We want a window cleaning robot for people with tall or outside panes they can't reach safely. You put it on the glass, press a button, and it wets and wipes the whole pane by itself. Plan for 50,000 a year. It should sell for about 250 euros, so parts and assembly have to stay under 60.

It has to work on framed panes down to 40 x 40 cm and do a square metre in three minutes or less. Keep it within 330 x 170 x 90 mm without the lead, and under 1.3 kg, so that one hand can set it on the glass. It should carry at least 30 ml of water with a little detergent. Missing a bit in the corners is fine, but tell me how much. The cloths must come off by hand for washing.

Falling is the thing I worry about. It must press itself to upright glass with at least five times its own weight, and if the mains fails it has to stay there for 15 minutes and call for help. A safety rope, 4 mm thick and 4 m long, ties to the body; reckon with 800 N when it catches a full fall. People will also lean on it: 150 N from a hand on top, 100 N from a thumb on the button, 50 N from a tug at the lead. Power comes from the 24 V, 90 W adapter we already buy, with a 5.5 x 2.5 mm barrel plug and a 12 mm locking ring.

The designer's answer:

## What keeps it on the glass

I design for 11 N of weight, so the brief asks for 55 N of pressing force. Two pads each enclose about 108 cm² inside the middle of their sealing land. At 3.2 kPa they give 3200 × 0.0216 = 69 N.

I take a friction of 0.48 between damp cloth and glass. The land's mean radius is 58.7 mm, so one pad drags 34.5 × 0.48 × 0.0587 = 0.97 N m. Its rotary seal adds 0.08, which makes 1.05 N m.

## How it moves

| Choice | Alternative | Why it loses |
|---|---|---|
| Two round pads that take turns: one stands, the other wipes | Two tracks with a cloth round them | If tracks and cloth share 69 N equally, the tracks pull 0.48 × 34.5 + 11 = 28 N. That needs a friction of 0.8 on wet glass |
| One fan in the middle, ducted to both pads | A fan for each pad | A second motor, driver and impeller, against the cost aim |
| Drive motor lying flat, with a worm | Motor upright over its pad | The upper shaft bearing ends 43.5 mm above the glass. With 12 mm of motor shaft and 43 mm of motor and terminals on top, that makes 98 mm, over the 90 allowed |

The pads are 147 mm across on axes 148 mm apart. Three minutes a square metre, with half of each 147 mm strip overlapped, needs 76 mm/s. The body then swings at only 5 rpm, so I can gear the pads for torque.

## Turning a pad

A brushed 24 V motor gives 15 mN m at 8,700 rpm. A two-start worm on 60 teeth, then 12 teeth on 60, makes 150:1. At an efficiency of 0.65 that is 15 × 150 × 0.65 = 1.46 N m at 58 rpm, against 1.05 needed. The current limit allows 2 N m.

- **Worm:** its lead angle is 14.5° and it passes about 0.70 at a friction of 0.1. One start on the same diameter would pass 0.55. It doesn't lock; the controller and the shorted motor hold the standing pad.
- **Spur teeth:** 2 N m on a 27 mm pitch radius is 74 N. With a form factor of 0.3, 74 / (7 × 0.9 × 0.3) = 39 MPa at the peak and 21 at work. Acetal yields near 65; fatigue must be worked out.
- **Worm thrust:** 0.4 N m on 21.7 mm is 18 N before losses. A ball bearing on the worm's tip takes it both ways. The motor floats 0.3 mm each way in its slot and takes none.
- **Shaft:** two sealed bearings, 18.5 mm between their middles, carry it.

Lifting the body round a standing pad takes 11 × 0.074 = 0.81 N m. The motor has that, but the cloth's own grip is only 0.97, or about 0.73 while it bears the 11 N. The wiping pad's reaction can add to the load, so the controller must choose its direction and speed of spin by the gyro; that balance is still to be worked out.

## Moving the air

Air leaks in through the cloth, passes windows in the wheel and a felt-faced seal, and follows a duct under the gear cases to the fan. At 23,000 rpm the 70 mm impeller's rim runs at 84 m/s. I expect 3.2 kPa and 4.4 l/s there, to be tested. That is 14 W of air power for about 32 W in. Even if all 32 W reached the shaft, it would be 13 mN m; the motor is rated at 20.

The exhaust rises round the fan motor. Most of it leaves through floor slots under the drive motors and cools them; the rest goes out through the grips and the slots for the alarm's sound.

The fan needs 11 V at that speed. Four lithium cells still give 12 V when nearly empty, so suction doesn't fall on battery. 13.3 Wh × 0.88 / 34 W gives 20 minutes.

## Water without drips

A 40 ml tank above one pad feeds two 16 mm mesh atomizers under the waist. The pump sits after them and draws, so the meshes never feel its pressure. A weighted pick-up follows the water in any attitude. A silicone sleeve joins filler hole and tank, which keeps spills outside.

## Pieces for 50,000 a year

| Pieces | Material | Process and what it asks |
|---|---|---|
| Shell, chassis, covers, fan housing, wheels, pad rings, tank, small mouldings | ABS | Injection moulding; walls mostly 1.5 to 2 mm, draft, cored posts |
| Impeller and shroud | PA6-GF30 | Moulded, welded, then balanced |
| Output and cluster gears | Acetal | Moulded; the cluster gear's helical teeth are hobbed and its bore is drilled |
| Worm, impeller hub | Brass | Turned in one chucking, so bores run true |
| Output shaft | Stainless 304 | Cold-headed, tapped, bearing seats ground |
| Wheel hub | Zinc | Die-cast, moulded into the wheel |
| Motor plate | Galvanised steel | Stamped |
| Top panel, window | PC sheet | Die-cut, adhesive-backed |
| Seals and gaskets | Foam, felt, silicone | Die-cut |
| Filler sleeve and plug | Silicone | Pressed in a mould |
| Pads | Microfibre | Cut, formed, sewn to elastic |

The cost aim decides for brushed drive motors without encoders, moulded gears and a die-cut panel. Motors, pump, atomizers, battery, bearings, power socket, connectors and screws are bought.

## Leads and tubes

No wire crosses a turning joint. Combs on the fan housing and one gear cover hold most of the long leads and the long silicone tubes, 3 mm across. Every board lead has a plug; the button's lead has a service loop, so it can be plugged in with the shell held above the chassis.

## Building and opening it

1. The duct cover, with lower bearings and gear pins, goes on the chassis.
2. Shafts, then motors with worm and cluster gear in mesh, go in from above. Grease, close the gear covers.
3. Fan unit, atomizers, tank, pump, boards, power socket and battery follow.
4. The shell is screwed on from below by six screws; then come the filler's sleeve and plug, seals, wheels and pads.

The pad rings pull off five clips by hand. Four shell screws lie above the wheels, so a battery change means undoing both wheel screws and pulling out the filler's sleeve first. I accept that for an unbroken outside.

## Check against the brief

- **Size:** met. 295 x 147 x 80 mm; loose pile makes it at most 309 x 161.
- **Mass:** not shown. The target weight is 1.0 kg, and the 11 N I design for is 1.12 kg; the pieces must be added up against 1.3. One hand must span 93 mm at the grips; to be tried.
- **40 cm pane:** met on length, 309 mm. The cloth lies flat to 66.5 mm, so each corner keeps up to 37 mm (73.5 × 1.41 − 66.5) and each edge 7, less what the loose pile wipes.
- **Three minutes a square metre:** to be tested, with steering on wet glass.
- **Five times its weight:** 69 / 11 = 6.3 by calculation; the pressure on real panes is to be tested.
- **15 minutes without mains:** met by calculation with a new, warm pack, 20 minutes, with a buzzer; age and cold must be allowed for. The battery charges only while fan and pads rest, so after a restart soon after a power cut, a second cut could bring the robot down early. So the controller must refuse to start until the pack can hold the robot up for 15 minutes. If the mains returns to a robot on the glass with less than that left, it must keep the fan on and sound the buzzer until someone takes it off.
- **Water:** met, about 37 ml, if the robot stands on its side to be filled. Lying flat, it runs over at about half, because the filler is in the tank's side. Detergent in the meshes: to be tested.
- **Cloths off by hand:** estimated at 50 to 80 N straight, less when peeled from one edge; to be tested.
- **Rope, 800 N:** a 5 mm steel pin bears on 4 mm of ABS above and below the rope: 800 / (5 × 8) = 20 MPa, about half ABS's strength. Tearing of the rim outside it must be worked out. A drop test must confirm it.
- **Hand, 150 N:** an 80 mm strip of the 2 mm roof, held at both sides over 88 mm, sees about 31 MPa. The openings for button and lamps leave 50 mm of it, so 49 MPa, over ABS's 40 or so. The roof needs ribs there, or proof that the glued panel helps; then to be tested.
- **Thumb, 100 N:** the button lands on its board, which sees about 90 MPa between its screws; FR4 takes over 300. The two screws pull on the shell's ABS with 50 N each, 50 / (π × 2.2 × 3) = 2.4 MPa, which is little. The roof, held at both sides as for the hand, bends by 50 × 31 × 57 / 88 = 1004 N mm, or 19 MPa over the 80 mm strip, about half ABS's strength; to be tested.
- **Tug, 50 N:** the socket's bay leans on the shell; to be tested. On glass it beats the spare grip, 0.48 × 69 − 11 = 22 N, so the lead needs its own anchor.
- **Adapter:** met at work, with 2.75 A. Both pads stalled take 3.75 A, the full 90 W with nothing spare, so their 1.1 A limits must come down. The 16 mm notch takes the plug's 12 mm ring.
- **Cost:** not costed; to be priced against 60 euros.

One weakness remains from sharing a fan: if one pad loses its seal, both lose suction. A pressure sensor watches the duct and the rope is the last guard. What one leak leaves must be measured; if under 11 / 0.48 = 23 N, the least that stops a slide, each pad needs a valve.

design.py (build123d, millimetres) builds the pieces and their assembly, and ends with product, the parts list, where each made piece names the folder of its shop programs. Its other words: bodies: what moves as one, the first standing still; joins: how the copies of a body hold; joints: a tree, each at 0 in the pose drawn; stops: copies that meet at the end of a range; couples: gears, screws, belts and cables; followers: pushed along until they touch; cables: drawn only; order: each copy with the way it comes from, and how far; show: about six seconds of the product at work; yearly: how many are made in a year; spec: the ratings, loads, sizes and flows of such a product; drives: what moves each axis. Part 1 of 3:

FILE: design.py
"""Window cleaning robot with two round pads, a central suction fan and two ultrasonic sprayers.
The pane is the floor. The button end is +Y (pad A), the socket end -Y (pad B). Mouldings keep their height above the pane as z."""

import functools
import math

from build123d import *


# ---- Shell and what lies on it
PAD_Y = 74  # each pad's axis from the middle
HEIGHT = 80
WALL = 2
DRAFT, RIB_DRAFT = 1, 0.6
RIB = 1.4
WAIST_CENTRE = 682  # centre of the hollow arcs that join the round ends
SEAM_Z = 35  # shell on chassis
SKIRT = [(SEAM_Z, 70.8), (39.6, 70.7), (40.4, 70.2), (49.5, 70), (52, 69)]  # z, radius of the ends
DOME = [(52, 69, PAD_Y), (57, 68.4, PAD_Y), (62, 67.1, PAD_Y), (68, 65.2, 72.4), (74, 63.4, 69.7), (HEIGHT, 61.6, 66.4)]  # z, radius, centre
PANEL_T = 0.8
CEILING = HEIGHT - PANEL_T - WALL
SKIRT_INSIDE = [(SEAM_Z - 1, 68.9), (38, 68.8), (40, 68.2), (52, 67)]
DOME_INSIDE = [(52, 67, PAD_Y), (57, 66.3, PAD_Y), (62, 64.9, PAD_Y), (68, 62.9, 72.4), (73, 61.3, 70.2), (CEILING, 60, 68)]
COVE_X, COVE_Z, COVE_R = 77.3, 88.7, 33  # the hollow slope along each side
GRIP_DEPTH, GRIP_HALF, GRIP_Z = 6, 36, (59.5, 77)
GRIP_CORNERS, GRIP_BLEND, GRIP_LIP = (12, 3), 1.5, 0.6  # lower and upper corners; round its floor; chamfer on the edge that the fingers pull on
GRIP_X, GRIP_LEAN, GRIP_FLARE = 53.5, 0.87, 0.5  # middle of its mouth, run of the mouth per mm of height, flare of its ends
VENT_D, VENT_PITCH, VENT_Z, VENT_ROWS = 1.5, 5.7, 63.6, (9, 10, 11, 10)
VENT_RISE = 2.7
NOTCH_Y, NOTCH_Z, NOTCH_W = -138, 46, 16
BAY_FLOOR, BAY_EARS = 3, [(-12.8, -131), (12.8, -131)]  # the black bay behind it, and its screws
JACK_Y, JACK_Z, JACK_TILT, JACK_FLATS = -135.2, 56.5, 30, 7.2  # the socket leans outward, so that the plug's 12 mm ring stands out of the notch for the fingers
PANEL_W, PANEL_R, PANEL_CENTRE = 88.4, 60, 66
WINDOW_Y, WINDOW_L, WINDOW_W = 71.5, 61.5, 34
SEAM = 0.3  # round panel, window and button
BUTTON_Y, BUTTON_D = 53.5, 15  # level with the window
BUTTON_TRAVEL, BUTTON_COLLAR_Z, BUTTON_FLANGE = 1.1, 75.5, (1.4, 1.2)
SWITCH_H, SWITCH_PRELOAD = 5, 0.3  # it makes at 1.0; the button holds it at 0.3 and takes it to 1.4, each within 0.3
LIGHT_Y, LIGHT_HOLE = 78, (20, 14)  # opening for lamps and infrared receiver under the window
FILLER_Z, FILLER_X, FILLER_HOLE, FILLER_LAND = 43.5, 70.8, 9.6, 14  # on a flat land on the +X side over pad B
TETHER_L, TETHER_HOLE = 20, 2.6  # from the filler to the hole for its plug's stud

# ---- Tapping screws with their pilot, clearance hole and boss; each bites 2 diameters or more
SCREW_D, SCREW_L, CASE_SCREW_L, PILOT, CLEAR, BOSS = 2.9, 9.5, 19, 2.3, 3.2, 5.8  # ST2.9
BOARD_SCREW_D, BOARD_SCREW_L, BOARD_PILOT, BOARD_CLEAR, BOARD_BOSS, BOARD_PILOT_L = 2.2, 6.5, 1.7, 2.5, 4.6, 5.7  # ST2.2
SHELL_POSTS = [(24, 129.5, 54, 68.5), (-24, 129.5, 54, 68.5), (-55, 26, 46, 56.5)]  # x, y, height of the joint and of the pilot's end; each has a twin
POST_D, POST_BORE = 9.4, 6.2

# ---- Chassis and air duct
BOTTOM = 21
FLOOR = BOTTOM + WALL
CHASSIS_R, CHASSIS_EDGE = (69.6, 70), 2.5  # at the bottom and at the seam
CHASSIS_INSIDE, LIP_R, LIP_H = (67.3, 67.6), 68.6, 2.5
PORT_R, DUCT_R, DUCT_TOP = 18, 21, 26  # an air port over each wheel, and the wall of the duct that joins them
GASKET_R, GASKET_T = (20.4, 23.6), 2  # squeezed 30%
COVER_Z, COVER_T = 27.4, 1.6  # the duct cover, which is also the floor of both gear cases
DECK = COVER_Z + COVER_T
FAN_LUGS, FAN_LUG_Z, FAN_LUG_D = [(42, 18), (-42, 18)], (30.4, 32.2), 9.2  # their bosses rise through the duct cover and locate it; each has a twin
LUG_D = 7.4
EYE_ANGLE, ROPE_R, ROPE_ROOM, ROPE_Z = 40, 63, 8, (25, 31)  # a U-shaped pocket in the rim at the socket end leads the rope round a steel pin
ROPE_PIN_D, ROPE_PIN_L, ROPE_PIN_RIDGES, ROPE_PIN_HEAD, ROPE_D = 5, 16, 5.25, (8.8, 3), 4  # grooved pin ISO 8746
GRILLE_Y, GRILLE_SLOT, GRILLE_PITCH, GRILLE_SLOTS = 61, (14, 2.4), 4.4, 5  # under each drive motor; most of the fan's air leaves here and cools it
SOUND_Y, SOUND_SLOTS = 129, 4  # the same slots let the alarm's sound out under the button end
NIPPLE = (-17, 40.5)  # tap for the pressure sensor
BARB_D, BARB_BORE, BARB_H, BARB_RIDGE = 2.8, 1, 6, 0.2  # for silicone tube 2 x 3

# ---- Pads and wheels
PAD_R, PAD_H = 73.5, 14  # the loose pile, which stands 2 to 7 further out, is left off
CLOTH, HEM_R, ELASTIC_W, ELASTIC_T = 3, 58, 5, 0.8
WHEEL_R, WHEEL_TOP = 67.5, PAD_H + WALL
SKIRT_R, HUB_D, HUB_Z, WHEEL_WINDOW = 53.6, 16.6, (8, 17.4), (9.8, 18.5)
SPOKES, SPOKE_T, SPOKE_Z = 6, 1.7, 6
CORE_D, CORE_TEETH, CORE_TOOTH, CORE_TOOTH_Z = 10.6, 12, 1, (9.5, 15.5)  # the wheel's zinc hub; 5 MPa on the plastic at 2 N m
RING_R, RING_FOOT, SEAL_T, SEAL_FITTED = 50.8, 1.6, 1.5, 1  # the ring's foot, 16 wide, seals on the cloth; the wheel's skirt seals on foam on top of it
CLIPS, CLIP_R, CLIP_W, CLIP_T, CLIP_SLOT, RING_PLAY = 5, 54.8, 12, 1.2, 3, 0.2
CLIP_CATCH, CLIP_RAMP, CLIP_TIP = 0.8, 60, (6, 3.6)  # each lets go at 10 to 16 N; width and height of its pointed tip
RIDGES, RIDGE_R, RIDGE_H = 30, (62, 66), 0.4  # under the ring, outside most of its sealing land; they bite into the cloth and turn it
FELT_R, FELT_T, BACKING_T = (19, 23), 1, 3  # each rotary seal is a thin face of dense felt on airtight foam
FELT_SQUEEZE, BEAD_W = 0.4, 1  # a narrow bead on the wheel runs on the felt, presses the foam in and drags under 0.08 N m

# ---- Pad drive: worm 2 : 60, then 12 : 60, together 150 : 1, in grease in a shut case
MODULE, WORM_MODULE, PRESSURE_ANGLE, BACKLASH = 0.9, 0.7, 20, 0.1
GEAR_TEETH, PINION_TEETH, WORM_WHEEL_TEETH, WORM_STARTS, SHIFT = 60, 12, 60, 2, 0.3
WORM_D = 5.6  # at the pitch line
LEAD_ANGLE = math.asin(WORM_STARTS * WORM_MODULE / WORM_D)
WORM_PITCH = math.pi * WORM_MODULE / math.cos(LEAD_ANGLE)
WORM_LEAD = WORM_STARTS * WORM_PITCH
WORM_WHEEL_R = WORM_MODULE * WORM_WHEEL_TEETH / math.cos(LEAD_ANGLE) / 2
MOTOR_X, MOTOR_Y, MOTOR_Z = 45, 75.5, 40  # middle of the front face of motor A; the case parts at this height
CLUSTER_X = MOTOR_X - WORM_D / 2 - WORM_WHEEL_R
MESH_ANGLE = math.degrees(math.acos(CLUSTER_X / (MODULE * (GEAR_TEETH + PINION_TEETH) / 2)))
CLUSTER_Y = PAD_Y + CLUSTER_X * math.tan(math.radians(MESH_ANGLE))
GEAR_Z, GEAR_W, GEAR_WEB, GEAR_HUB_TOP, WORM_WHEEL_W, CLUSTER_TOP = 29.7, 7, 2, 37.6, 5, 42.8
PIN_D, PIN_L, PIN_Z, PIN_HOLE, PIN_BOSS, CLUSTER_BORE = 4, 20, 25.4, 4.05, 7.6, 4.1  # the pin is captive between duct cover and gear cover
LOWER, UPPER, TIP = (8, 16, 5, 10.6), (6, 13, 5, 8.2), (3, 7, 3, 4.3)  # sealed ball bearings 688, 686 and 683: bore, outside, width, outside of the inner ring
LOWER_Z, UPPER_Z, TIP_Y = 20, 38.5, 110.6
SEAT_RIBS, SEAT_TIGHT, END_PLAY = 6, 0.2, 0.25  # crush ribs in each seat and their interference; play of the shaft between its bearings
SHAFT_Z, SHAFT_HEAD_D, SHAFT_SHOULDERS = 10, 11.8, (9.8, 7.8)
WHEEL_HEX, WHEEL_HEX_TOP, GEAR_HEX, GEAR_HEX_TOP = 7, 17.8, 10, 36.4  # across flats
WHEEL_SCREW, WHEEL_SCREW_PITCH, SHAFT_TAP_DEPTH, SHAFT_DRILL, SHAFT_DRILL_DEPTH = 4, 0.7, 10, 3.3, 13
MOTOR_D, MOTOR_L, MOTOR_SHAFT, MOTOR_SHAFT_L, MOTOR_BOSS, MOTOR_SCREW_X, MOTOR_TAB_X = 27.7, 37.8, 2.3, 12, 10, 8, 9.1  # can motor 385
PLATE_T, PLATE_HALF, PLATE_Z, PLATE_HOLE, PLATE_CORNER = 1.5, 13.5, (DECK + 0.1, 47), 2.8, 1
PLATE_PLAY, MOTOR_FLOAT = 0.1, 0.3  # on each side in its slot, across and along the axis: the motor follows the worm and takes none of its thrust
CRADLE_Y, CRADLE_AIR = 45, 0.4  # the can meets its cradle only in a knock
WORM_Y, WORM_HUB, WORM_THREAD, WORM_NECK = 78, 12, (16, 26.5), 3.8
WORM_JOURNAL = TIP[0]  # m5
WORM_L = TIP_Y + TIP[2] + 0.4 - WORM_Y
WORM_BORE, WORM_BORE_L = 2.28, 10.5  # pressed on the motor's shaft against a 0.5 gauge on the motor's boss
WORM_TIP, WORM_ROOT = WORM_D / 2 + WORM_MODULE, WORM_D / 2 - 1.25 * WORM_MODULE
WORM_GROOVE_Z = WORM_THREAD[0] - WORM_PITCH  # where a groove crosses +X
GEAR_ROOM, CLUSTER_ROOM, WORM_ROOM, THROAT = 28.5, 23.2, 4.5, 11.3  # radii and half widths inside a case; the throat holds the motor's screws
CASE_TOP, CASE_RIB_H = 45.8, 1.2
CASE_SCREWS, CASE_BOSS_Z, CASE_EAR_T = [(27, 54.5), (-27, 54.5), (-12, 105), (54.5, 102)], 30, 1.8  # through gear cover and duct cover into the chassis
CASE_PEGS, PEG_D, PEG_H = [(-26, 93), (34, 122.5)], 3, 7  # they find the gear cover before shaft and pin do

# ---- Suction fan
FAN_R, FAN_TOP, FAN_EDGE = 40, 44.5, 5
IMPELLER_R, EYE_R, BLADES, BLADE_T, BLADE_GROOVE, NECK_GAP = 35, 12, 9, 1.1, 0.6, 0.4
SHROUD_Z, BLADE_Z, IMPELLER_T = 30.4, (31.9, 37.6), 1.5
BALANCE_LAND = (3, 0.5)  # width and height of a ring under the shroud's rim
FAN_MOTOR_D, FAN_MOTOR_L, FAN_SHAFT, FAN_SHAFT_L, FAN_BOSS, FAN_SCREW_X = 36, 26.5, 3, 12.5, 13, 12.5
FAN_MAGNET = (13, 15)  # the rotor's diameter and length
OUTLET_R, OUTLETS, COLLAR_TOP = (21, 27.5), 6, 57
INSERT_D, INSERT_BORE, INSERT_GROOVE = 6, 2.98, (5, 1.5)  # the impeller's brass hub
INSERT_Z = (FAN_TOP - FAN_SHAFT_L, BLADE_Z[1] + IMPELLER_T)  # a flat ram presses it on until it meets the shaft's end

# ---- Water
TANK = [(34.5, -40), (34.5, -108), (52, -108), (62, -92), (62, -40)]
TANK_TOP, TANK_WALL = 53, 1.5
TANK_EARS, TANK_BARBS = [(43, -34.5), (29.5, -101)], [(39.8, -56), (40.2, -100)]  # barbs: outlet, return
NECK_X, SLEEVE_BORE, SLEEVE_TIGHT, SLEEVE_FLANGE, SLEEVE_L, SLEEVE_BEAD = 66.3, 7, 0.3, (13.4, 1), 10.5, 0.45  # a sleeve leads the water through the shell into the tank's neck
PLUG_T, PLUG_STEM, PLUG_FLAP, FLAP_DROOP = 1.5, 6, (11, 28), 20
WEIGHT_AT, WEIGHT_D = (48, -90), 8  # on the pick-up tube, which follows the water in any attitude
SPRAY_X, SPRAY_D, SPRAY_HOLE, SPRAY_EAR, SPRAY_TOP = 51.5, 16, 10, 14.5, 31
DISC_T, WASHER_T, WASHER_FITTED, SPRAY_BARB_Y = 0.7, 1.5, 1.2, 3.2
PUMP_X, PUMP_Y, PUMP_D, PUMP_L, SADDLE_Y, SADDLE_EAR, SADDLE_W = 16.5, -58, 12, 34, -74, 10.5, 8
PUMP_Z, SADDLE_BORE, SADDLE_FOOT = CASE_TOP + CASE_RIB_H + PUMP_D / 2, PUMP_D - 0.06, 1.5

# ---- Electrics
BATTERY_X, BATTERY_Y, BATTERY_W, BATTERY_L, BATTERY_FOAM, FENCE_T = -12.9, -80, 28.8, 53, 2, 1.6  # four 14500 cells, two by two
BOARD_T, MAIN_Z, SENSOR_Z, KEY_Z = 1.6, 51.3, 28.5, 67.4
SUPPLY_WIRE, WIRE, THIN_WIRE, TUBE = 1.8, 1.3, 1.1, 3
COMB_X, COMB_Z, TUBE_Y, TUBE_Z = (31.5, 34.3, 36.8), 52.6, 32.5, 50.5  # slots on the fan housing, into which the leads and the long tubes are pressed
SUPPLY_COMBS = [(-17, -118, 90), (-COMB_X[0], -107, 0)]  # on gear cover B: x, y, turn
MAIN_R, MAIN_EDGE, MAIN_CORNER = 51.5, 46.5, (24, 86)
MAIN_ON_CHASSIS, MAIN_ON_COVER = [(-44, 72), (-31, 106)], [(17, 52), (12, 111)]
SENSOR_AT, SENSOR_SIZE, SENSOR_HOLES = (-49, 49), (24, 31), [(-41.5, 38), (-56.5, 60)]
PRESSURE_AT = (-54, 39.5)
KEY_AT, KEY_SIZE, KEY_HOLES = (0, 70), (34, 50), [(-13, BUTTON_Y), (13, BUTTON_Y), (13, 85)]
JST = {"PH": (2, 3.9, 4.5, 6, 0.55, 0.5, 0.75), "XH": (2.5, 4.9, 5.75, 7, 0.5, 0.64, 1), "VH": (3.96, 5.8, 8.5, 9.5, 0.5, 1.14, 1.7)}  # pitch, length over the end pins, depth, height, offset of the pin row, pin, hole
SOCKETS = {  # board, family, poles, x, y, turn
    "supply": ("main", "VH", 2, -35.5, 55, 0), "battery": ("main", "XH", 3, -22, 51.5, 0), "fan": ("main", "XH", 4, 32.5, 91, 0),
    "motor A": ("main", "XH", 2, 19, 76, 90), "motor B": ("main", "XH", 2, -39, 96, 90), "pump": ("main", "PH", 2, 19, 63, 0),
    "sprayer A": ("main", "PH", 2, 27, 111, 90), "sprayer B": ("main", "PH", 2, -20, 114, 90), "sensors": ("main", "PH", 4, -44, 83, 90),
    "keys": ("main", "PH", 6, 0, 120, 0), "sensor end": ("sensor", "PH", 4, -57, 50, 90)}
KEY_SOCKET_Y = 88  # pin row of the side-entry socket on the button board
PLUG_RISE = 2  # of a plug over its socket
SIDE_PLUG = Pos(0, 0.25, 2.95) * Rot(90, 0, 0) * Rot(0, 180, 0)  # a plug in the side-entry socket

UP = (Align.CENTER, Align.CENTER, Align.MIN)
DOWN = (Align.CENTER, Align.CENTER, Align.MAX)


# ---- Shared features

def waisted(z, r, centre=PAD_Y):
    """The plan of the body at height z: two round ends of radius r, joined by hollow arcs."""
    span = math.hypot(WAIST_CENTRE, centre)
    x, y, waist = r * WAIST_CENTRE / span, centre - r * centre / span, WAIST_CENTRE - span + r
    ring = [(x, y), (0, centre + r), (-x, y), (-waist, 0), (-x, -y), (0, -centre - r), (x, -y), (waist, 0), (x, y)]
    return Wire([Edge.make_three_point_arc(*[(*p, z) for p in ring[k:k + 3]]) for k in (0, 2, 4, 6)])


def lofted(rows, ruled=True):
    return Solid.make_loft([waisted(*row) for row in rows], ruled)


def rod(start, way, d, length):
    return Solid.make_cylinder(d / 2, length, Plane(start, z_dir=way))


def pin(at, d, z0, z1):
    return rod((at[0], at[1], min(z0, z1)), (0, 0, 1), d, abs(z1 - z0))


def boss(at, d, tip, root, draft=RIB_DRAFT):
    """A drafted round boss or cored hole: d across at its tip, wider at its root."""
    grow = abs(root - tip) * math.tan(math.radians(draft))
    return Solid.make_cone(d / 2, d / 2 + grow, abs(root - tip), Plane((at[0], at[1], tip), z_dir=(0, 0, root - tip)))


def pilot(at, bottom, mouth, d=PILOT):
    """The cored hole for a tapping screw; it has its size where the screw bites."""
    return boss(at, d - 2 * (abs(mouth - bottom) - 4) * math.tan(math.radians(RIB_DRAFT)), bottom, mouth)


def rib(a, b, tip, root, t=RIB, draft=RIB_DRAFT):
    """A drafted rib from a to b, t thick at its tip."""
    grow = 2 * abs(root - tip) * math.tan(math.radians(draft))
    run, middle = Vector(b[0] - a[0], b[1] - a[1]), ((a[0] + b[0]) / 2, (a[1] + b[1]) / 2)
    return Solid.make_loft([Wire.make_rect(run.length + more, t + more, Plane((*middle, z), x_dir=run, z_dir=(0, 0, 1))) for z, more in ((tip, 0), (root, grow))], True)


def turned(*points, at=(0, 0)):
    """A section of (r, z) corners, revolved about an upright axis."""
    section = Face(Wire.make_polygon([(r, 0, z) for r, z in points]))
    return Solid.revolve(section, 360, Axis.Z).translate((at[0], at[1], 0))


def rounded(solid, r, level):
    """The solid with its lowest (0) or highest (-1) edges rounded."""
    return solid.fillet(r, solid.edges().group_by(Axis.Z)[level])


def sector(radii, count, web):
    """Windows between two radii, parted by straight spokes."""
    with BuildSketch(mode=Mode.PRIVATE) as windows:
        Circle(radii[1])
        Circle(radii[0], mode=Mode.SUBTRACT)
        with PolarLocations(0, count):
            Rectangle(radii[1] + 1, web, align=(Align.MIN, Align.CENTER), mode=Mode.SUBTRACT)
        fillet(windows.vertices(), 1)
    return windows.sketch


def polar(r, angle, centre=(0, 0)):
    return centre[0] + r * math.cos(math.radians(angle)), centre[1] + r * math.sin(math.radians(angle))


def both(*shapes):
    """Features and their twins, half a turn round the middle."""
    return [*shapes, *(shape.rotate(Axis.Z, 180) for shape in shapes)]


def twins(points):
    return [*points, *((-p[0], -p[1], *p[2:]) for p in points)]


def barb(at, z, way=1):
    """A hose spigot that stands on z, with a ridge behind its tip; the tube is stretched over it by 40%."""
    r = BARB_D / 2
    section = [(0, -0.5), (r + BARB_RIDGE, -0.5), (r - BARB_RIDGE / 2, BARB_H - 2.2), (r + BARB_RIDGE / 2, BARB_H - 2), (r - 0.2, BARB_H), (0, BARB_H)]
    return turned(*((r, z + way * h) for r, h in section), at=at)


def comb(at, turn, root, seat, slots):
    """A fin with open slots, each (place along it, diameter of what it grips); it takes two leads a slot."""
    top, ends = seat + COLLAR_TOP - COMB_Z, [(x + side * (d / 2 + 1.3), 0) for side, (x, d) in ((-1, slots[0]), (1, slots[-1]))]
    fin = rib(*ends, top, root) - [rib((x, -RIB), (x, RIB), seat, top + 1, d - 0.08) for x, d in slots]
    return fin.moved(Location((*at, 0), turn))


def bearing_seat(at, d, shoulder, mouth):
    """The room for a bearing: a drafted bore with a lead-in, less the crush ribs that grip the outer ring."""
    way, r = math.copysign(1, mouth - shoulder), d / 2
    bore = turned((0, shoulder), (r + 0.05, shoulder), (r + 0.05 + 0.011 * abs(mouth - shoulder), mouth - way * 0.4), (r + 0.5, mouth), (0, mouth), at=at)
    ribs = [turned((0, shoulder), (0.6, shoulder), (0.6, shoulder + way * 4.2), (0.3, shoulder + way * 4.9), (0, shoulder + way * 4.9), at=polar(r - SEAT_TIGHT / 2 + 0.6, a, at))
            for a in range(0, 360, 360 // SEAT_RIBS)]
    return bore - ribs


# ---- Shell, panel, window, button

def cove(side, r=COVE_R, inward=0):
    return rod((side * (COVE_X - inward), -2 * PAD_Y, COVE_Z), (0, 1, 0), 2 * r, 4 * PAD_Y)


def grip_outline(depth, grow=0):
    """The grip's outline on a plane that leans with the slope, depth outside its mouth."""
    half = GRIP_HALF + GRIP_FLARE * depth + grow
    low, high = GRIP_Z[0] - grow - 0.04 * depth, GRIP_Z[1] + 3 * grow + 0.03 * depth
    with BuildSketch(mode=Mode.PRIVATE) as flat:
        Polygon((-half, low), (half, low), (half, high), (-half, high), align=None)
        fillet(flat.vertices().group_by(Axis.Y)[0], GRIP_CORNERS[0] + grow)
        fillet(flat.vertices().group_by(Axis.Y)[-1], GRIP_CORNERS[1])
    lean = Matrix([[0, -GRIP_LEAN, 1, GRIP_X + depth + GRIP_LEAN * sum(GRIP_Z) / 2], [1, 0, 0, 0], [0, 1, 0, 0], [0, 0, 0, 1]])
    return flat.wire().transform_geometry(lean)


def scoop(grow=0):
    return Solid.make_loft([grip_outline(depth, grow) for depth in (-GRIP_DEPTH - 9, 5)], True)


def grip(grow=0):
    """The finger pocket on the +X side; with grow, its wall as seen from inside."""
    pocket = (scoop(grow) & cove(1, COVE_R + grow, GRIP_DEPTH)).solid()
    return pocket if grow else pocket.fillet(GRIP_BLEND, pocket.faces().filter_by(GeomType.CYLINDER).sort_by(SortBy.AREA)[-1].edges())


def grip_lip():
    """Takes the sharp edge off the grip's roof, and runs on outward."""
    z = GRIP_Z[1]
    x = COVE_X - math.sqrt(COVE_R ** 2 - (COVE_Z - z) ** 2) - GRIP_LIP
    with BuildPart(mode=Mode.PRIVATE) as lip:
        with BuildSketch(Plane.XZ):
            Polygon((x - 0.5, z - 0.8), (2 * PAD_R, z - 0.8), (2 * PAD_R, z + 1.8), (x + 0.5, z + 0.8), align=None)
        extrude(amount=GRIP_HALF - GRIP_CORNERS[1], both=True)
    return lip.part


def vents():
    return [rod((GRIP_X - 18, (k - (count - 1) / 2) * VENT_PITCH, VENT_Z + row * VENT_RISE), (1, 0, 0), VENT_D, 20)
            for row, count in enumerate(VENT_ROWS) for k in range(count)]


def notch_plan(grow=0):
    with BuildSketch(mode=Mode.PRIVATE) as plan:
        with Locations((0, NOTCH_Y - NOTCH_W / 2)):
            SlotCenterToCenter(NOTCH_W, NOTCH_W + 2 * grow, rotation=90)
    return plan.sketch


def notch():
    """The upright slot for the angled power plug."""
    with BuildPart(mode=Mode.PRIVATE) as slot:
        with BuildSketch(Plane.XY.offset(HEIGHT + 1)):
            add(notch_plan())
        extrude(amount=NOTCH_Z - HEIGHT - 1, taper=RIB_DRAFT)
    return slot.part


def filler_holes():
    """For the sleeve, and for the stud of the plug's tether."""
    return [Solid.make_cone(d / 2 - 0.07, d / 2 + 0.03, 8, Plane((FILLER_X - 8, y, FILLER_Z), z_dir=(1, 0, 0))) for d, y in ((FILLER_HOLE, -PAD_Y), (TETHER_HOLE, TETHER_L - PAD_Y))]


def panel_outline(grow=0):
    with BuildSketch(mode=Mode.PRIVATE) as plan:
        SlotCenterToCenter(2 * PANEL_CENTRE, 2 * (PANEL_R + grow), rotation=90)
        Rectangle(PANEL_W + 2 * grow, 4 * PAD_Y, mode=Mode.INTERSECT)
        fillet(plan.vertices(), 1 + grow)
    return plan.sketch


@functools.cache
def shell_skin():
    with BuildPart(mode=Mode.PRIVATE) as skin:
        add([lofted(SKIRT), lofted(DOME, ruled=False)])
        add(Solid.make_cone(FILLER_LAND / 2, FILLER_LAND / 2 + 0.3, 3, Plane((FILLER_X, -PAD_Y, FILLER_Z), z_dir=(-1, 0, 0))))
        add([cove(1), cove(-1), notch()], mode=Mode.SUBTRACT)
        with BuildSketch(Plane.XY.offset(HEIGHT)):
            add(panel_outline(SEAM))
        extrude(amount=-PANEL_T, mode=Mode.SUBTRACT)
    return skin.part


@functools.cache
def shell_room():
    """The hollow of the shell, round its bosses."""
    with BuildPart(mode=Mode.PRIVATE) as room:
        add([lofted(SKIRT_INSIDE), lofted(DOME_INSIDE, ruled=False)])
        add([cove(1, COVE_R + WALL), cove(-1, COVE_R + WALL), notch()], mode=Mode.SUBTRACT)
        add(both(grip(WALL)), mode=Mode.SUBTRACT)
        add([boss(p, BOSS - 0.2, p[2], HEIGHT) for p in twins(SHELL_POSTS)] + [boss(p, BOARD_BOSS, KEY_Z + BOARD_T, HEIGHT) for p in KEY_HOLES], mode=Mode.SUBTRACT)
        add([pilot(p, p[3], p[2]) for p in twins(SHELL_POSTS)] + [pilot(p, CEILING, KEY_Z + BOARD_T, BOARD_PILOT) for p in KEY_HOLES])
        add(boss((0, BUTTON_Y), BUTTON_D + 3.4, BUTTON_COLLAR_Z, HEIGHT), mode=Mode.SUBTRACT)
        # openings for button and lamps
        add(pin((0, BUTTON_Y), BUTTON_D + 2 * SEAM, BUTTON_COLLAR_Z - 1, HEIGHT - PANEL_T))
        with BuildSketch(Plane.XY.offset(CEILING)):
            with Locations((0, LIGHT_Y)):
                RectangleRounded(*LIGHT_HOLE, 3)
        extrude(amount=WALL, taper=DRAFT)
    return room.part


def make_shell():
    with BuildPart() as shell:
        add(shell_skin())
        add(both(grip(), grip_lip()), mode=Mode.SUBTRACT)
        add(shell_room(), mode=Mode.SUBTRACT)
        add([*both(*vents()), *filler_holes()], mode=Mode.SUBTRACT)
    return shell.part


def jack_plane():
    """The bay's sloping floor, about the socket's axis."""
    return Plane(Pos(0, JACK_Y, JACK_Z) * Rot(JACK_TILT, 0, 0))


def nut_room():
    """Under the bay's floor, for the socket's nut and a box spanner."""
    return rib((0, JACK_Y - 3.8), (0, JACK_Y + NOTCH_W), JACK_Z + 6, NOTCH_Z - BAY_FLOOR - 1, NOTCH_W - 1.6).split(jack_plane().offset(-BAY_FLOOR), Keep.BOTTOM)


def make_socket_bay():
    """Lines the notch and carries the power socket; its rim follows the inside of the shell. Flats in the hole keep the socket from turning."""
    foot = NOTCH_Z - BAY_FLOOR
    with BuildPart() as bay:
        with BuildSketch(Plane.XY.offset(foot)):
            add(notch_plan(1.8))
        extrude(amount=CEILING - 1 - foot, taper=RIB_DRAFT)
        add((lofted(SKIRT_INSIDE) + lofted(DOME_INSIDE, ruled=False)).translate((0, 0.25, 0)), mode=Mode.INTERSECT)
        with BuildSketch(Plane.XY.offset(foot)):
            with Locations((0, BAY_EARS[0][1])):
                SlotCenterToCenter(math.dist(*BAY_EARS), LUG_D)
        extrude(amount=BAY_FLOOR)
        add([notch().split(jack_plane()), nut_room(), *(pin(p, CLEAR, foot, NOTCH_Z) for p in BAY_EARS)], mode=Mode.SUBTRACT)
        with BuildSketch(jack_plane()):
            Circle(4.1)
            Rectangle(JACK_FLATS + 0.2, NOTCH_W, mode=Mode.INTERSECT)
        extrude(amount=-BAY_FLOOR, mode=Mode.SUBTRACT)
    return bay.part


def make_top_panel():
    with BuildPart() as panel:
        with BuildSketch():
            add(panel_outline())
            with Locations((0, WINDOW_Y)):
                SlotOverall(WINDOW_L + 2 * SEAM, WINDOW_W + 2 * SEAM, rotation=90, mode=Mode.SUBTRACT)
        extrude(amount=PANEL_T)
    return panel.part


def make_window():
    with BuildPart() as window:
        with BuildSketch():
            SlotOverall(WINDOW_L, WINDOW_W, rotation=90)
            with Locations((0, BUTTON_Y - WINDOW_Y)):
                Circle(BUTTON_D / 2 + SEAM + 0.2, mode=Mode.SUBTRACT)
        extrude(amount=PANEL_T)
    return window.part


def make_button():
    """A cup with a stem on the switch; its flange stops under the shell, its skirt on the board."""
    top, foot, r = HEIGHT, KEY_Z + BOARD_T + BUTTON_TRAVEL, BUTTON_D / 2
    rim, under = r + BUTTON_FLANGE[0], BUTTON_COLLAR_Z - BUTTON_FLANGE[1]
    with BuildPart() as button:
        add(turned((0, top), (r - 0.06, top), (r, BUTTON_COLLAR_Z), (rim, BUTTON_COLLAR_Z), (rim, under),
                   (r + 0.1, under), (r, foot), (r - 1.2, foot), (r - 1.4, top - 1.5), (0, top - 1.5)))
        fillet(button.edges().group_by(Axis.Z)[-1], 0.5)
        add(boss((0, 0), 2.4, KEY_Z + BOARD_T + SWITCH_H - SWITCH_PRELOAD, top - 1))
    return button.part


# ---- Chassis and covers

def duct_plan(r):
    with BuildSketch(mode=Mode.PRIVATE) as plan:
        SlotCenterToCenter(2 * PAD_Y, 2 * r, rotation=90)
    return plan.sketch


def eye_place():
    """On the axis of the rope's pin, with x outward."""
    return Location((*polar(ROPE_R, EYE_ANGLE - 90, (0, -PAD_Y)), 0), EYE_ANGLE - 90)


def eye_plan(grow=0):
    with BuildSketch(mode=Mode.PRIVATE) as plan:
        r = ROPE_ROOM + grow
        with BuildLine():
            ThreePointArc((0, r), (-r, 0), (0, -r))
            Polyline((0, -r), (PAD_Y, -r - 2), (PAD_Y, r + 2), (0, r))
        make_face()
    return plan.sketch


def eye_pocket():
    """The round back wall turns the rope's end round the pin and out again."""
    low, high = ROPE_Z
    with BuildPart(mode=Mode.PRIVATE) as pocket:
        with BuildSketch(Plane.XZ):
            Polygon((-10, low + 0.1), (PAD_Y, low - 0.9), (PAD_Y, high + 0.9), (-10, high - 0.1), align=None)
        extrude(amount=2 * ROPE_ROOM, both=True)
        with BuildSketch():
            add(eye_plan())
        extrude(amount=SEAM_Z, mode=Mode.INTERSECT)
    return pocket.part.moved(eye_place())


def eye_block():
    with BuildPart(mode=Mode.PRIVATE) as block:
        with BuildSketch(Plane.XY.offset(FLOOR - 0.5)):
            add(eye_plan(WALL + 0.2))
        extrude(amount=SEAM_Z - FLOOR + 0.5, taper=DRAFT)
    return block.part.moved(eye_place()) & pin((0, -PAD_Y), 2 * LIP_R - 1, BOTTOM, SEAM_Z)


def tall_posts():
    """Cored posts under the main board, the tank's ears and the socket bay: x, y, top, pilot and its depth."""
    return [*((*p, MAIN_Z, BOARD_PILOT, BOARD_PILOT_L) for p in MAIN_ON_CHASSIS), *((*p, TANK_TOP, PILOT, 8.6) for p in TANK_EARS), *((*p, NOTCH_Z - BAY_FLOOR, PILOT, 8) for p in BAY_EARS)]


@functools.cache
def chassis_skin():
    with BuildPart(mode=Mode.PRIVATE) as skin:
        add(lofted([(BOTTOM, CHASSIS_R[0]), (SEAM_Z, CHASSIS_R[1])]))
        fillet(skin.edges().group_by(Axis.Z)[0], CHASSIS_EDGE)
    return skin.part


def chassis_cores():
    """What is cored from below: the screw wells and the hollow posts."""
    return [*(boss(p, POST_BORE, p[2] - WALL, BOTTOM - 1) for p in twins(SHELL_POSTS)), *(boss(p, 3.2, p[2] - p[4] - 1.4, BOTTOM - 1) for p in tall_posts())]


def make_chassis():
    with BuildPart() as chassis:
        add(chassis_skin())
        add(lofted([(SEAM_Z, LIP_R), (SEAM_Z + LIP_H, LIP_R - 0.05)]))
        add(rounded(lofted([(FLOOR, CHASSIS_INSIDE[0]), (SEAM_Z + LIP_H, CHASSIS_INSIDE[1])]), 0.8, 0), mode=Mode.SUBTRACT)
        # air ports and the duct's wall
        add(both(boss((0, PAD_Y), 2 * PORT_R, BOTTOM, FLOOR, 20)), mode=Mode.SUBTRACT)
        with BuildSketch(Plane.XY.offset(FLOOR)):
            add(duct_plan(DUCT_R + WALL))
            add(duct_plan(DUCT_R), mode=Mode.SUBTRACT)
        extrude(amount=DUCT_TOP - FLOOR, taper=DRAFT)
        # motor cradles, and the slots that let air and the alarm's sound out
        cradle = rib((MOTOR_X - 13, CRADLE_Y), (MOTOR_X + 13, CRADLE_Y), MOTOR_Z - 9, FLOOR - 0.5)
        add(both(cradle - rod((MOTOR_X, MOTOR_Y, MOTOR_Z), (0, -1, 0), MOTOR_D + 2 * CRADLE_AIR, MOTOR_L)))
        with BuildSketch(Plane.XY.offset(BOTTOM)):
            with Locations(*twins([(MOTOR_X, GRILLE_Y)])), GridLocations(0, GRILLE_PITCH, 1, GRILLE_SLOTS):
                SlotOverall(*GRILLE_SLOT)
            with Locations((0, SOUND_Y)), GridLocations(GRILLE_PITCH, 0, SOUND_SLOTS, 1):
                SlotOverall(*GRILLE_SLOT, rotation=90)
        extrude(amount=WALL, mode=Mode.SUBTRACT)
        # sprayer pockets
        add(both(boss((SPRAY_X, 0), SPRAY_D + 3.4, SPRAY_TOP - 1, FLOOR - 0.5)))
        add(both(boss((SPRAY_X, 0), SPRAY_D + 0.4, FLOOR, SPRAY_TOP), boss((SPRAY_X, 0), SPRAY_HOLE, FLOOR, BOTTOM, 20),
                 rib(polar(7, 45, (SPRAY_X, 0)), polar(11, 45, (SPRAY_X, 0)), FLOOR + 0.4, SPRAY_TOP, 2.4)), mode=Mode.SUBTRACT)
        # screw bosses
        low = twins([*((*p, CASE_BOSS_Z) for p in CASE_SCREWS), *((*p, FAN_LUG_Z[0] - 0.1) for p in FAN_LUGS), (SPRAY_X, SPRAY_EAR, SPRAY_TOP), (SPRAY_X, -SPRAY_EAR, SPRAY_TOP)])
        add([boss(p, BOSS, p[2], FLOOR - 0.5) for p in low] + [boss(p, BOARD_BOSS, SENSOR_Z, FLOOR - 0.5) for p in SENSOR_HOLES] + [boss(p, BOSS + 0.4, p[2], FLOOR - 0.5) for p in tall_posts()])
        add([boss(p, BOSS + 2, COVER_Z, FLOOR - 0.5) for p in twins(FAN_LUGS)] + [boss(p, POST_D, p[2] + 1.5, FLOOR - 0.5) for p in twins(SHELL_POSTS)])
        add([pilot(p, FLOOR - 0.8, p[2]) for p in low] + [pilot(p, p[2] - p[4], p[2], p[3]) for p in tall_posts()], mode=Mode.SUBTRACT)
        add([pilot(p, SENSOR_Z - BOARD_PILOT_L, SENSOR_Z, BOARD_PILOT) for p in SENSOR_HOLES], mode=Mode.SUBTRACT)
        add([turned((0, p[2] - WALL), (CLEAR / 2, p[2] - WALL), (CLEAR / 2, p[2]), (BOSS / 2, p[2]), (BOSS / 2 + 0.5, p[2] + 1.5), (0, p[2] + 1.5), at=p) for p in twins(SHELL_POSTS)], mode=Mode.SUBTRACT)
        add(chassis_cores(), mode=Mode.SUBTRACT)
        # rope eye
        add(eye_block())
        add([eye_pocket(), pin((0, 0), ROPE_PIN_D, BOTTOM, SEAM_Z).moved(eye_place())], mode=Mode.SUBTRACT)
    return chassis.part


def make_duct_gasket():
    with BuildPart() as gasket:
        with BuildSketch():
            add(duct_plan(GASKET_R[1]))
            add(duct_plan(GASKET_R[0]), mode=Mode.SUBTRACT)
        extrude(amount=GASKET_T)
    return gasket.part


@functools.cache
def case_plan(outside=False):
    """Gear case A seen from above: its room, or its outside."""
    grow, near = COVER_T * outside, MOTOR_Y + PLATE_T + MOTOR_FLOAT
    if outside:
        corners = [(GEAR_ROOM, MOTOR_Y + MOTOR_FLOAT), *((MOTOR_X + PLATE_HALF + PLATE_PLAY + grow, y) for y in (MOTOR_Y + MOTOR_FLOAT, near + grow)),
                   *((MOTOR_X + WORM_ROOM + grow, y) for y in (near + 10.8, TIP_Y + TIP[2] + 2.2)), (GEAR_ROOM, TIP_Y + TIP[2] + 2.2)]
    else:
        corners = [(MOTOR_X - THROAT, near - 1), *((MOTOR_X + THROAT, y) for y in (near - 1, near + 2.7)), *((MOTOR_X + WORM_ROOM, y) for y in (near + 9.5, TIP_Y - 1.2)), (MOTOR_X - THROAT, TIP_Y - 1.2)]
    with BuildSketch(mode=Mode.PRIVATE) as plan:
        Polygon(*corners, align=None)
        for at, r in (((0, PAD_Y), GEAR_ROOM), ((CLUSTER_X, CLUSTER_Y), CLUSTER_ROOM)):
            with Locations(at):
                Circle(r + grow)
    return plan.sketch


def case_lug(at, d, root, tip):
    """A drafted column at a screw or peg, drawn out into the case's wall."""
    way = (case_plan().distance_to_with_closest_points(at)[1] - Vector(at)).normalized()
    with BuildPart(mode=Mode.PRIVATE) as lug:
        with BuildSketch(Plane((at[0] + 1.5 * way.X, at[1] + 1.5 * way.Y, root), x_dir=way, z_dir=(0, 0, 1))):
            SlotCenterToCenter(3, d)
        extrude(amount=tip - root, taper=RIB_DRAFT)
    return lug.part


def case_room(far):
    """The room in one half of the case, from the parting to that height."""
    with BuildPart(mode=Mode.PRIVATE) as room:
        with BuildSketch(Plane.XY.offset(MOTOR_Z)):
            add(case_plan())
        extrude(amount=abs(far - MOTOR_Z), taper=DRAFT)
    return room.part if far > MOTOR_Z else room.part.mirror(Plane.XY.offset(MOTOR_Z))


def worm_seats(far):
    """The slot for the motor plate, down or up to that height, and the seat whose lips hold the worm's bearing both ways."""
    y = MOTOR_Y + PLATE_T / 2
    return [rib((MOTOR_X - PLATE_HALF - PLATE_PLAY, y), (MOTOR_X + PLATE_HALF + PLATE_PLAY, y), far, MOTOR_Z, PLATE_T + 2 * MOTOR_FLOAT),
            rod((MOTOR_X, MOTOR_Y + PLATE_T, MOTOR_Z), (0, 1, 0), MOTOR_BOSS + 0.6, 1),
            rod((MOTOR_X, TIP_Y - 0.05, MOTOR_Z), (0, 1, 0), TIP[1] - 0.05, TIP[2] + 0.1), rod((MOTOR_X, TIP_Y - 2, MOTOR_Z), (0, 1, 0), TIP[1] - 1.2, TIP[2] + 2.9)]


def make_duct_cover():
    """Shuts the duct, and carries the fan and the lower half of each gear case. The air passes under the gears, round the sealed bearing."""
    pad, cluster = (0, PAD_Y), (CLUSTER_X, CLUSTER_Y)
    with BuildPart(mode=Mode.PRIVATE) as tray:
        with BuildSketch(Plane.XY.offset(COVER_Z)):
            add(case_plan(outside=True))
        extrude(amount=MOTOR_Z - COVER_Z, taper=DRAFT)
        add([case_lug(p, BOSS + 0.4, COVER_Z, MOTOR_Z) for p in CASE_SCREWS] + [case_lug(p, BOSS + 3.2, COVER_Z, CASE_BOSS_Z + COVER_T) for p in CASE_SCREWS])
        add([case_lug(p, PEG_D + 1.2, COVER_Z, MOTOR_Z) for p in CASE_PEGS])
        add([turned((0, MOTOR_Z), (PEG_D / 2, MOTOR_Z), (PEG_D / 2, MOTOR_Z + CASE_EAR_T), (PEG_D / 2 - 0.1, MOTOR_Z + PEG_H - 1), (PEG_D / 2 - 0.6, MOTOR_Z + PEG_H), (0, MOTOR_Z + PEG_H), at=p) for p in CASE_PEGS])
        add([rib((MOTOR_X + side * 11.8, MOTOR_Y - 0.4), (MOTOR_X + side * 15, MOTOR_Y - 0.4), DECK + 2.4, COVER_Z, 3) for side in (-1, 1)])  # lips behind the plate's lower corners
    with BuildPart() as cover:
        with BuildSketch(Plane.XY.offset(COVER_Z)):
            add(duct_plan(GASKET_R[1]))
            Circle(FAN_R + 0.5)
            for x, y in twins(FAN_LUGS):
                with Locations((0.94 * x, 0.94 * y)):
                    SlotCenterToCenter(0.12 * math.hypot(x, y), FAN_LUG_D, rotation=math.degrees(math.atan2(y, x)))
        extrude(amount=COVER_T)
        add(both(tray.part))
        add(both(case_room(DECK), *worm_seats(DECK)), mode=Mode.SUBTRACT)
        # hanging seats of the lower bearings, bosses of the gear pins
        add(both(boss(pad, LOWER[1] + 2 * COVER_T + 0.2, LOWER_Z - COVER_T, COVER_Z), boss(cluster, PIN_BOSS, PIN_Z - 1.4, COVER_Z), pin(cluster, PIN_BOSS, DECK, GEAR_Z - 0.2)))
        add(both(bearing_seat(pad, LOWER[1], LOWER_Z, DECK), boss(pad, LOWER[1] - 2.8, LOWER_Z - COVER_T, LOWER_Z, 3), boss(cluster, PIN_HOLE, PIN_Z, GEAR_Z)), mode=Mode.SUBTRACT)
        # cored from below: sockets for the chassis' bosses, and under the worm's bearing
        add(both(*(boss(p, BOSS + 0.5, CASE_BOSS_Z, COVER_Z) for p in CASE_SCREWS), *(boss(p, CLEAR, CASE_BOSS_Z, MOTOR_Z) for p in CASE_SCREWS),
                 rib((MOTOR_X - 2.8, TIP_Y + 1.9), (MOTOR_X + 4.2, TIP_Y + 1.9), MOTOR_Z - TIP[1] / 2 - COVER_T, COVER_Z, 3)), mode=Mode.SUBTRACT)
        # ring that centres the fan housing, the fan's eye, pressure tap
        add([turned((FAN_R - 3.6, DECK), (FAN_R - 2.2, DECK), (FAN_R - 2.2, DECK + 0.8), (FAN_R - 2.5, DECK + 1.2), (FAN_R - 3.6, DECK + 1.2)), barb(NIPPLE, DECK)])
        add([pin((0, 0), 2 * (EYE_R + 1.3 + NECK_GAP), COVER_Z, DECK), pin(NIPPLE, BARB_BORE, COVER_Z, DECK + BARB_H), *(pin(p, BOSS + 0.25, COVER_Z, DECK) for p in twins(FAN_LUGS))], mode=Mode.SUBTRACT)
    return cover.part


def gear_cover(features, pilots):
    """The upper half of gear case A, with what stands on it."""
    pad, cluster, ceiling, top = (0, PAD_Y), (CLUSTER_X, CLUSTER_Y), CASE_TOP - COVER_T, CASE_TOP + CASE_RIB_H
    mouth, shoulder, collar_y = UPPER_Z - 0.4, UPPER_Z + UPPER[2], MOTOR_Y + MOTOR_FLOAT + (PLATE_T + COVER_T) / 2 + 0.1
    with BuildPart(mode=Mode.PRIVATE) as cover:
        with BuildSketch(Plane.XY.offset(MOTOR_Z)):
            add(case_plan(outside=True))
        extrude(amount=CASE_TOP - MOTOR_Z, taper=DRAFT)
        add([case_lug(p, BOSS + 0.6, MOTOR_Z, MOTOR_Z + CASE_EAR_T) for p in CASE_SCREWS + CASE_PEGS])
        add(rib((MOTOR_X - 15, collar_y), (MOTOR_X + 15, collar_y), PLATE_Z[1] + COVER_T, CASE_TOP - 1, PLATE_T + COVER_T - 0.2))  # bridge over the motor plate
        # ribs from the bearing, cap over the pin
        add([rib(polar(-GEAR_ROOM, a, pad), polar(GEAR_ROOM, a, pad), top, CASE_TOP - 0.5, 1.2) for a in (0, 45, 90, 135)] + [pin(cluster, PIN_BOSS, CASE_TOP - 0.5, top)])
        add(features)
        add([case_room(ceiling), *worm_seats(PLATE_Z[1] + PLATE_PLAY)], mode=Mode.SUBTRACT)
        add([boss(pad, UPPER[1] + 2 * WALL, mouth, ceiling), pin(cluster, PIN_BOSS, CLUSTER_TOP + 0.2, ceiling)])
        add([bearing_seat(pad, UPPER[1], shoulder, mouth), boss(pad, UPPER[1] - 2.4, ceiling, shoulder, 3)], mode=Mode.SUBTRACT)
        add(turned((0, CLUSTER_TOP), (PIN_D / 2 + 0.6, CLUSTER_TOP), (PIN_HOLE / 2, CLUSTER_TOP + 0.6), (PIN_HOLE / 2, PIN_Z + PIN_L + 0.3), (0, PIN_Z + PIN_L + 0.3), at=cluster), mode=Mode.SUBTRACT)
        add([*pilots, *(pin(p, CLEAR, MOTOR_Z, CASE_TOP) for p in CASE_SCREWS), *(pin(p, PEG_D + 0.1, MOTOR_Z, CASE_TOP) for p in CASE_PEGS)], mode=Mode.SUBTRACT)
    return cover.part


def make_gear_cover_a():
    """Carries two posts of the main board."""
    return gear_cover([boss(p, BOARD_BOSS, MAIN_Z, MOTOR_Z) for p in MAIN_ON_COVER], [pilot(p, MAIN_Z - BOARD_PILOT_L, MAIN_Z, BOARD_PILOT) for p in MAIN_ON_COVER])


def make_gear_cover_b():
    """Carries the battery's fences, the pump's cradle, end stops and screw bosses, and the combs of the supply leads. It lies half a turn from its place."""
    top, root, posts = CASE_TOP + CASE_RIB_H, CASE_TOP - 0.5, [(PUMP_X + x, SADDLE_Y, PUMP_Z + SADDLE_FOOT) for x in (-SADDLE_EAR, SADDLE_EAR)]
    ends, sides = BATTERY_L / 2 + 0.5 + FENCE_T / 2, BATTERY_W / 2 + 0.4 + FENCE_T / 2
    features = [*(rib((BATTERY_X - 3, y), (BATTERY_X + 7, y), top + 6, root, FENCE_T) for y in (BATTERY_Y - ends, BATTERY_Y + ends)),
                *(rib((BATTERY_X + x, BATTERY_Y + y - 6), (BATTERY_X + x, BATTERY_Y + y + 6), top + 10, root, FENCE_T) for x, y in ((-sides, -14), (sides, -14), (sides, 19))),
                rib((BATTERY_X - 7, BATTERY_Y - 22), (BATTERY_X + 7, BATTERY_Y - 22), top, root, 1.2),
                rib((PUMP_X - SADDLE_EAR, SADDLE_Y), (PUMP_X + SADDLE_EAR, SADDLE_Y), PUMP_Z - 1, root, 2) - rod((PUMP_X, PUMP_Y, PUMP_Z), (0, -1, 0), PUMP_D, PUMP_L),
                *(rib((PUMP_X - 3.5, y), (PUMP_X + 3.5, y), PUMP_Z - 2.2, root) for y in (PUMP_Y + 0.9, PUMP_Y - PUMP_L - 0.9)),
                *(boss(p, BOSS, p[2], root) for p in posts), *(comb(p[:2], p[2], root, COMB_Z, [(0, SUPPLY_WIRE)]) for p in SUPPLY_COMBS)]
    return gear_cover([shape.rotate(Axis.Z, 180) for shape in features], [pilot((-x, -y), z - 8.2, z) for x, y, z in posts])


def fan_bowl(inset=0):
    with BuildPart(mode=Mode.PRIVATE) as bowl:
        with BuildSketch(Plane.XY.offset(DECK)):
            Circle(FAN_R - inset)
        extrude(amount=FAN_TOP - inset - DECK, taper=DRAFT)
        fillet(bowl.edges().group_by(Axis.Z)[-1], FAN_EDGE - inset)
    return bowl.part

def make_fan_housing():
    """Air leaves the impeller's rim, returns between the vanes and rises round the motor inside the collar."""
    ceiling, root = FAN_TOP - WALL, FAN_TOP - FAN_EDGE + 1
    with BuildPart() as housing:
        add(fan_bowl())
        with BuildSketch(Plane.XY.offset(DECK)):
            for x, y in twins(FAN_LUGS):
                with Locations((0.94 * x, 0.94 * y)):
                    SlotCenterToCenter(0.12 * math.hypot(x, y), FAN_LUG_D, rotation=math.degrees(math.atan2(y, x)))
        extrude(amount=FAN_LUG_Z[1] - DECK, taper=DRAFT)
        add([comb((0, 0), 180, root, COMB_Z, list(zip(COMB_X, (SUPPLY_WIRE, WIRE, THIN_WIRE)))), comb((0, 0), 0, root, COMB_Z, [(COMB_X[0] - 0.2, WIRE), (COMB_X[1] - 0.4, THIN_WIRE)]),
             *(comb((0, 0), turn, root, TUBE_Z - TUBE / 2, [(TUBE_Y, TUBE)]) for turn in (90, 270))])
        add(fan_bowl(WALL), mode=Mode.SUBTRACT)
        add([rib(polar(17, a), polar(FAN_R - 2.4, a), BLADE_Z[1] + IMPELLER_T + 1, ceiling + 0.1) for a in range(0, 360, 360 // OUTLETS)])
        add(turned((OUTLET_R[1] + 0.5, FAN_TOP - 0.5), (OUTLET_R[1] + 2.7, FAN_TOP - 0.5), (OUTLET_R[1] + 2.5, COLLAR_TOP), (OUTLET_R[1] + 1, COLLAR_TOP)))
        with BuildSketch(Plane.XY.offset(ceiling)):
            add(sector(OUTLET_R, OUTLETS, 4))
        extrude(amount=WALL, mode=Mode.SUBTRACT)
        add([pin((0, 0), FAN_BOSS + 0.1, ceiling, FAN_TOP), *(pin((0, y), CLEAR, ceiling, FAN_TOP) for y in (-FAN_SCREW_X, FAN_SCREW_X))], mode=Mode.SUBTRACT)
        add([pin(p, d, DECK, z) for p in twins(FAN_LUGS) for d, z in zip((BOSS + 0.4, CLEAR), FAN_LUG_Z)], mode=Mode.SUBTRACT)
    return housing.part


def blade_line(k):
    """A backward-curved blade, from the eye to the rim."""
    turn = 360 / BLADES * k
    return [polar(EYE_R + 1, turn), polar((EYE_R + IMPELLER_R) / 2, turn - 38), polar(IMPELLER_R - 1, turn - 62)]


def blade_plan(t):
    with BuildSketch(mode=Mode.PRIVATE) as plan:
        for k in range(BLADES):
            SlotArc(Edge.make_three_point_arc(*blade_line(k)), t)
    return plan.sketch


def insert_profile():
    """(r, z) of the hub's outside, from the eye up."""
    r, (low, top), (neck, wide) = INSERT_D / 2, INSERT_Z, INSERT_GROOVE
    a, b = (low + top - wide) / 2, (low + top + wide) / 2
    return [(r, low), (r, a), (neck / 2, a), (neck / 2, b), (r, b), (r, top)]


def make_impeller_hub():
    """Knurled and grooved for the plastic, reamed for a press fit on the motor's shaft."""
    r, (low, top) = INSERT_BORE / 2, INSERT_Z
    return turned((r, low), *insert_profile(), (r + 0.3, top), (r, top - 0.3))


def make_impeller():
    with BuildPart() as impeller:
        with BuildSketch(Plane.XY.offset(BLADE_Z[1])):
            Circle(IMPELLER_R)
        extrude(amount=IMPELLER_T)
        with BuildSketch(Plane.XY.offset(BLADE_Z[1])):
            add(blade_plan(BLADE_T + 0.1))
        extrude(amount=BLADE_Z[0] - BLADE_GROOVE - BLADE_Z[1], taper=RIB_DRAFT)
        add(turned((0, INSERT_Z[0]), (INSERT_D / 2 + 1.4, INSERT_Z[0]), (INSERT_D / 2 + 1.7, BLADE_Z[1] - 1), (INSERT_D / 2 + 2.7, BLADE_Z[1]), (0, BLADE_Z[1])))
        add(turned((0, INSERT_Z[0]), *insert_profile(), (0, INSERT_Z[1])), mode=Mode.SUBTRACT)
    return impeller.part


def make_impeller_shroud():
    """The impeller's front disc: its neck runs in the duct's opening, and grooves centre it on the blades for welding."""
    # The welded impeller is balanced to G6.3 (0.04 g mm) by nicking the land under the rim; the nicks differ from piece to piece and are left off
    land, under = IMPELLER_R - BALANCE_LAND[0], SHROUD_Z - BALANCE_LAND[1]
    with BuildPart() as shroud:
        add(turned((EYE_R, COVER_Z + 0.1), (EYE_R + 1.2, COVER_Z + 0.1), (EYE_R + 1.3, SHROUD_Z), (land - 0.5, SHROUD_Z), (land, under), (IMPELLER_R, under), (IMPELLER_R, BLADE_Z[0]), (EYE_R - 0.1, BLADE_Z[0])))
        with BuildSketch(Plane.XY.offset(BLADE_Z[0])):
            add(blade_plan(BLADE_T))
        extrude(amount=-BLADE_GROOVE, mode=Mode.SUBTRACT)
    return shroud.part


# ---- Pad drive

def gear_outline(teeth, module, shift=0.0, helix=0.0):
    """Involute teeth, square to the axis; the first stands on +X."""
    pitch, pressure = module * teeth / math.cos(helix) / 2, math.atan(math.tan(math.radians(PRESSURE_ANGLE)) / math.cos(helix))
    base, tip, root = pitch * math.cos(pressure), pitch + module * (1 + shift), pitch - module * (1.25 - shift)
    involute = lambda r: math.tan(a := math.acos(min(base / r, 1))) - a
    thick = math.pi * pitch / teeth + 2 * shift * module * math.tan(pressure) - BACKLASH
    half = lambda r: math.degrees(thick / 2 / pitch + involute(pitch) - involute(r))
    start = max(base, root)
    radii = [start + (tip - start) * f for f in (0, 0.15, 0.4, 0.7, 1)]
    edges = []
    for turn in (360 / teeth * k for k in range(teeth)):
        for side in (-1, 1):
            edges.append(Edge.make_spline([Vector(polar(r, turn + side * half(r))) for r in radii]))
            if root < base:
                edges.append(Edge.make_line(polar(root, turn + side * half(base)), polar(base, turn + side * half(base))))
        edges.append(Edge.make_three_point_arc(*[polar(tip, turn + side * half(tip)) for side in (-1, 0, 1)]))
        edges.append(Edge.make_three_point_arc(*[polar(root, turn + a) for a in (half(start), 180 / teeth, 360 / teeth - half(start))]))
    return Face(Wire(edges))


def hexagon(flats, z0, z1, draft=0):
    """A hexagon with corners on X; with draft it widens from z0 to z1."""
    grow = 2 * abs(z1 - z0) * math.tan(math.radians(draft))
    return Solid.make_loft([Wire.make_polygon([(*polar(across / math.sqrt(3), a), z) for a in range(0, 360, 60)]) for across, z in ((flats, z0), (flats + grow, z1))], True)


def make_output_gear():
    """Drives the shaft through its hexagon; a lip seats it on the hexagon's end, and the upper bearing keeps it from rising."""
    top, web, rim, hub = GEAR_Z + GEAR_W, GEAR_Z + (GEAR_W - GEAR_WEB) / 2, MODULE * GEAR_TEETH / 2 - 3.4, 7.6
    with BuildPart() as gear:
        with BuildSketch(Plane.XY.offset(GEAR_Z)):
            add(gear_outline(GEAR_TEETH, MODULE, -SHIFT))
        extrude(amount=GEAR_W)
        add([rounded(turned((hub, z), (rim, z), (rim - 0.3, face), (hub + 0.3, face)), 0.8, level) for z, face, level in ((GEAR_Z, web, -1), (top, web + GEAR_WEB, 0))], mode=Mode.SUBTRACT)
        add(boss((0, 0), 2 * hub - 0.1, GEAR_HUB_TOP, top, DRAFT))
        add([hexagon(GEAR_HEX - 0.08, GEAR_HEX_TOP, GEAR_Z, 0.5), boss((0, 0), SHAFT_SHOULDERS[1] + 0.6, GEAR_HUB_TOP, GEAR_HEX_TOP, 10)], mode=Mode.SUBTRACT)
        add(turned((0, GEAR_Z), (GEAR_HEX / 2 + 0.4, GEAR_Z), (GEAR_HEX / 2 - 0.1, GEAR_Z + 0.5), (0, GEAR_Z + 0.5)), mode=Mode.SUBTRACT)
    return gear.part


def make_cluster_gear(machined=True):
    """Pinion and right-hand helical worm wheel in one. As moulded, it has a plain rim and a small cored hole."""
    low, top, rim = MOTOR_Z - WORM_WHEEL_W / 2, MOTOR_Z + WORM_WHEEL_W / 2, WORM_WHEEL_R - 2.5
    twist = math.degrees(WORM_WHEEL_W * math.tan(LEAD_ANGLE) / WORM_WHEEL_R)
    with BuildPart() as gear:
        if machined:
            teeth = gear_outline(WORM_WHEEL_TEETH, WORM_MODULE, helix=LEAD_ANGLE).moved(Location((0, 0, low), -twist / 2))
            add(Solid.extrude_linear_with_rotation(teeth, (0, 0, low), (0, 0, WORM_WHEEL_W), twist))
        else:
            add(boss((0, 0), 2 * (WORM_WHEEL_R + WORM_MODULE) - 0.05, top, low))
        add(rounded(turned((PIN_BOSS / 2 + 0.3, low + GEAR_WEB), (rim - 0.1, low + GEAR_WEB), (rim, top), (PIN_BOSS / 2 + 0.2, top)), 0.8, 0), mode=Mode.SUBTRACT)
        add(pin((0, 0), PIN_BOSS, top, CLUSTER_TOP))
        with BuildSketch(Plane.XY.offset(GEAR_Z)):
            add(gear_outline(PINION_TEETH, MODULE, SHIFT))
        extrude(amount=low - GEAR_Z)
        add(turned((0, GEAR_Z), (CLUSTER_BORE / 2 + 0.4, GEAR_Z), (CLUSTER_BORE / 2 - 0.4, GEAR_Z + 0.8), (0, GEAR_Z + 0.8)), mode=Mode.SUBTRACT)
        add(pin((0, 0), CLUSTER_BORE, GEAR_Z, CLUSTER_TOP) if machined else boss((0, 0), CLUSTER_BORE - 0.9, CLUSTER_TOP, GEAR_Z), mode=Mode.SUBTRACT)
    return gear.part


def worm_gap(r):
    """Width of the worm's groove along its axis at radius r."""
    return WORM_PITCH / 2 + BACKLASH + 2 * (r - WORM_D / 2) * math.tan(math.radians(PRESSURE_ANGLE))


def make_worm():
    """Two starts, right-hand. The bearing on its tip takes the thrust both ways, 10 N at work and 20 N at the peak."""
    outer, neck, journal, shoulder = WORM_TIP + 0.2, WORM_NECK / 2, WORM_JOURNAL / 2, TIP_Y - WORM_Y
    section = Face(Wire.make_polygon([(r, 0, WORM_GROOVE_Z + side * worm_gap(r) / 2) for r, side in ((WORM_ROOT, -1), (outer, -1), (outer, 1), (WORM_ROOT, 1))]))
    groove = Solid.sweep(section, Wire([Edge.make_helix(WORM_LEAD, WORM_LEAD, WORM_D / 2, (0, 0, WORM_GROOVE_Z))]), is_frenet=True)
    with BuildPart() as worm:
        add(pin((0, 0), 2 * WORM_TIP, *WORM_THREAD).rotate(Axis.Z, 90))
        for k in range(-1, 7):
            add(groove.translate((0, 0, k * WORM_PITCH)), mode=Mode.SUBTRACT)
        add(turned((0, 0), (WORM_TIP - 0.3, 0), (WORM_TIP, 0.3), (WORM_TIP, WORM_HUB), (neck, WORM_HUB), (neck, WORM_THREAD[0]), (0, WORM_THREAD[0])))
        add(turned((0, WORM_THREAD[1]), (neck, WORM_THREAD[1]), (neck, shoulder), (journal, shoulder), (journal, WORM_L - 0.3), (journal - 0.3, WORM_L), (0, WORM_L)))
        add(turned((0, 0), (WORM_BORE / 2 + 0.3, 0), (WORM_BORE / 2, 0.3), (WORM_BORE / 2, WORM_BORE_L), (0, WORM_BORE_L + 0.7)), mode=Mode.SUBTRACT)
    return worm.part
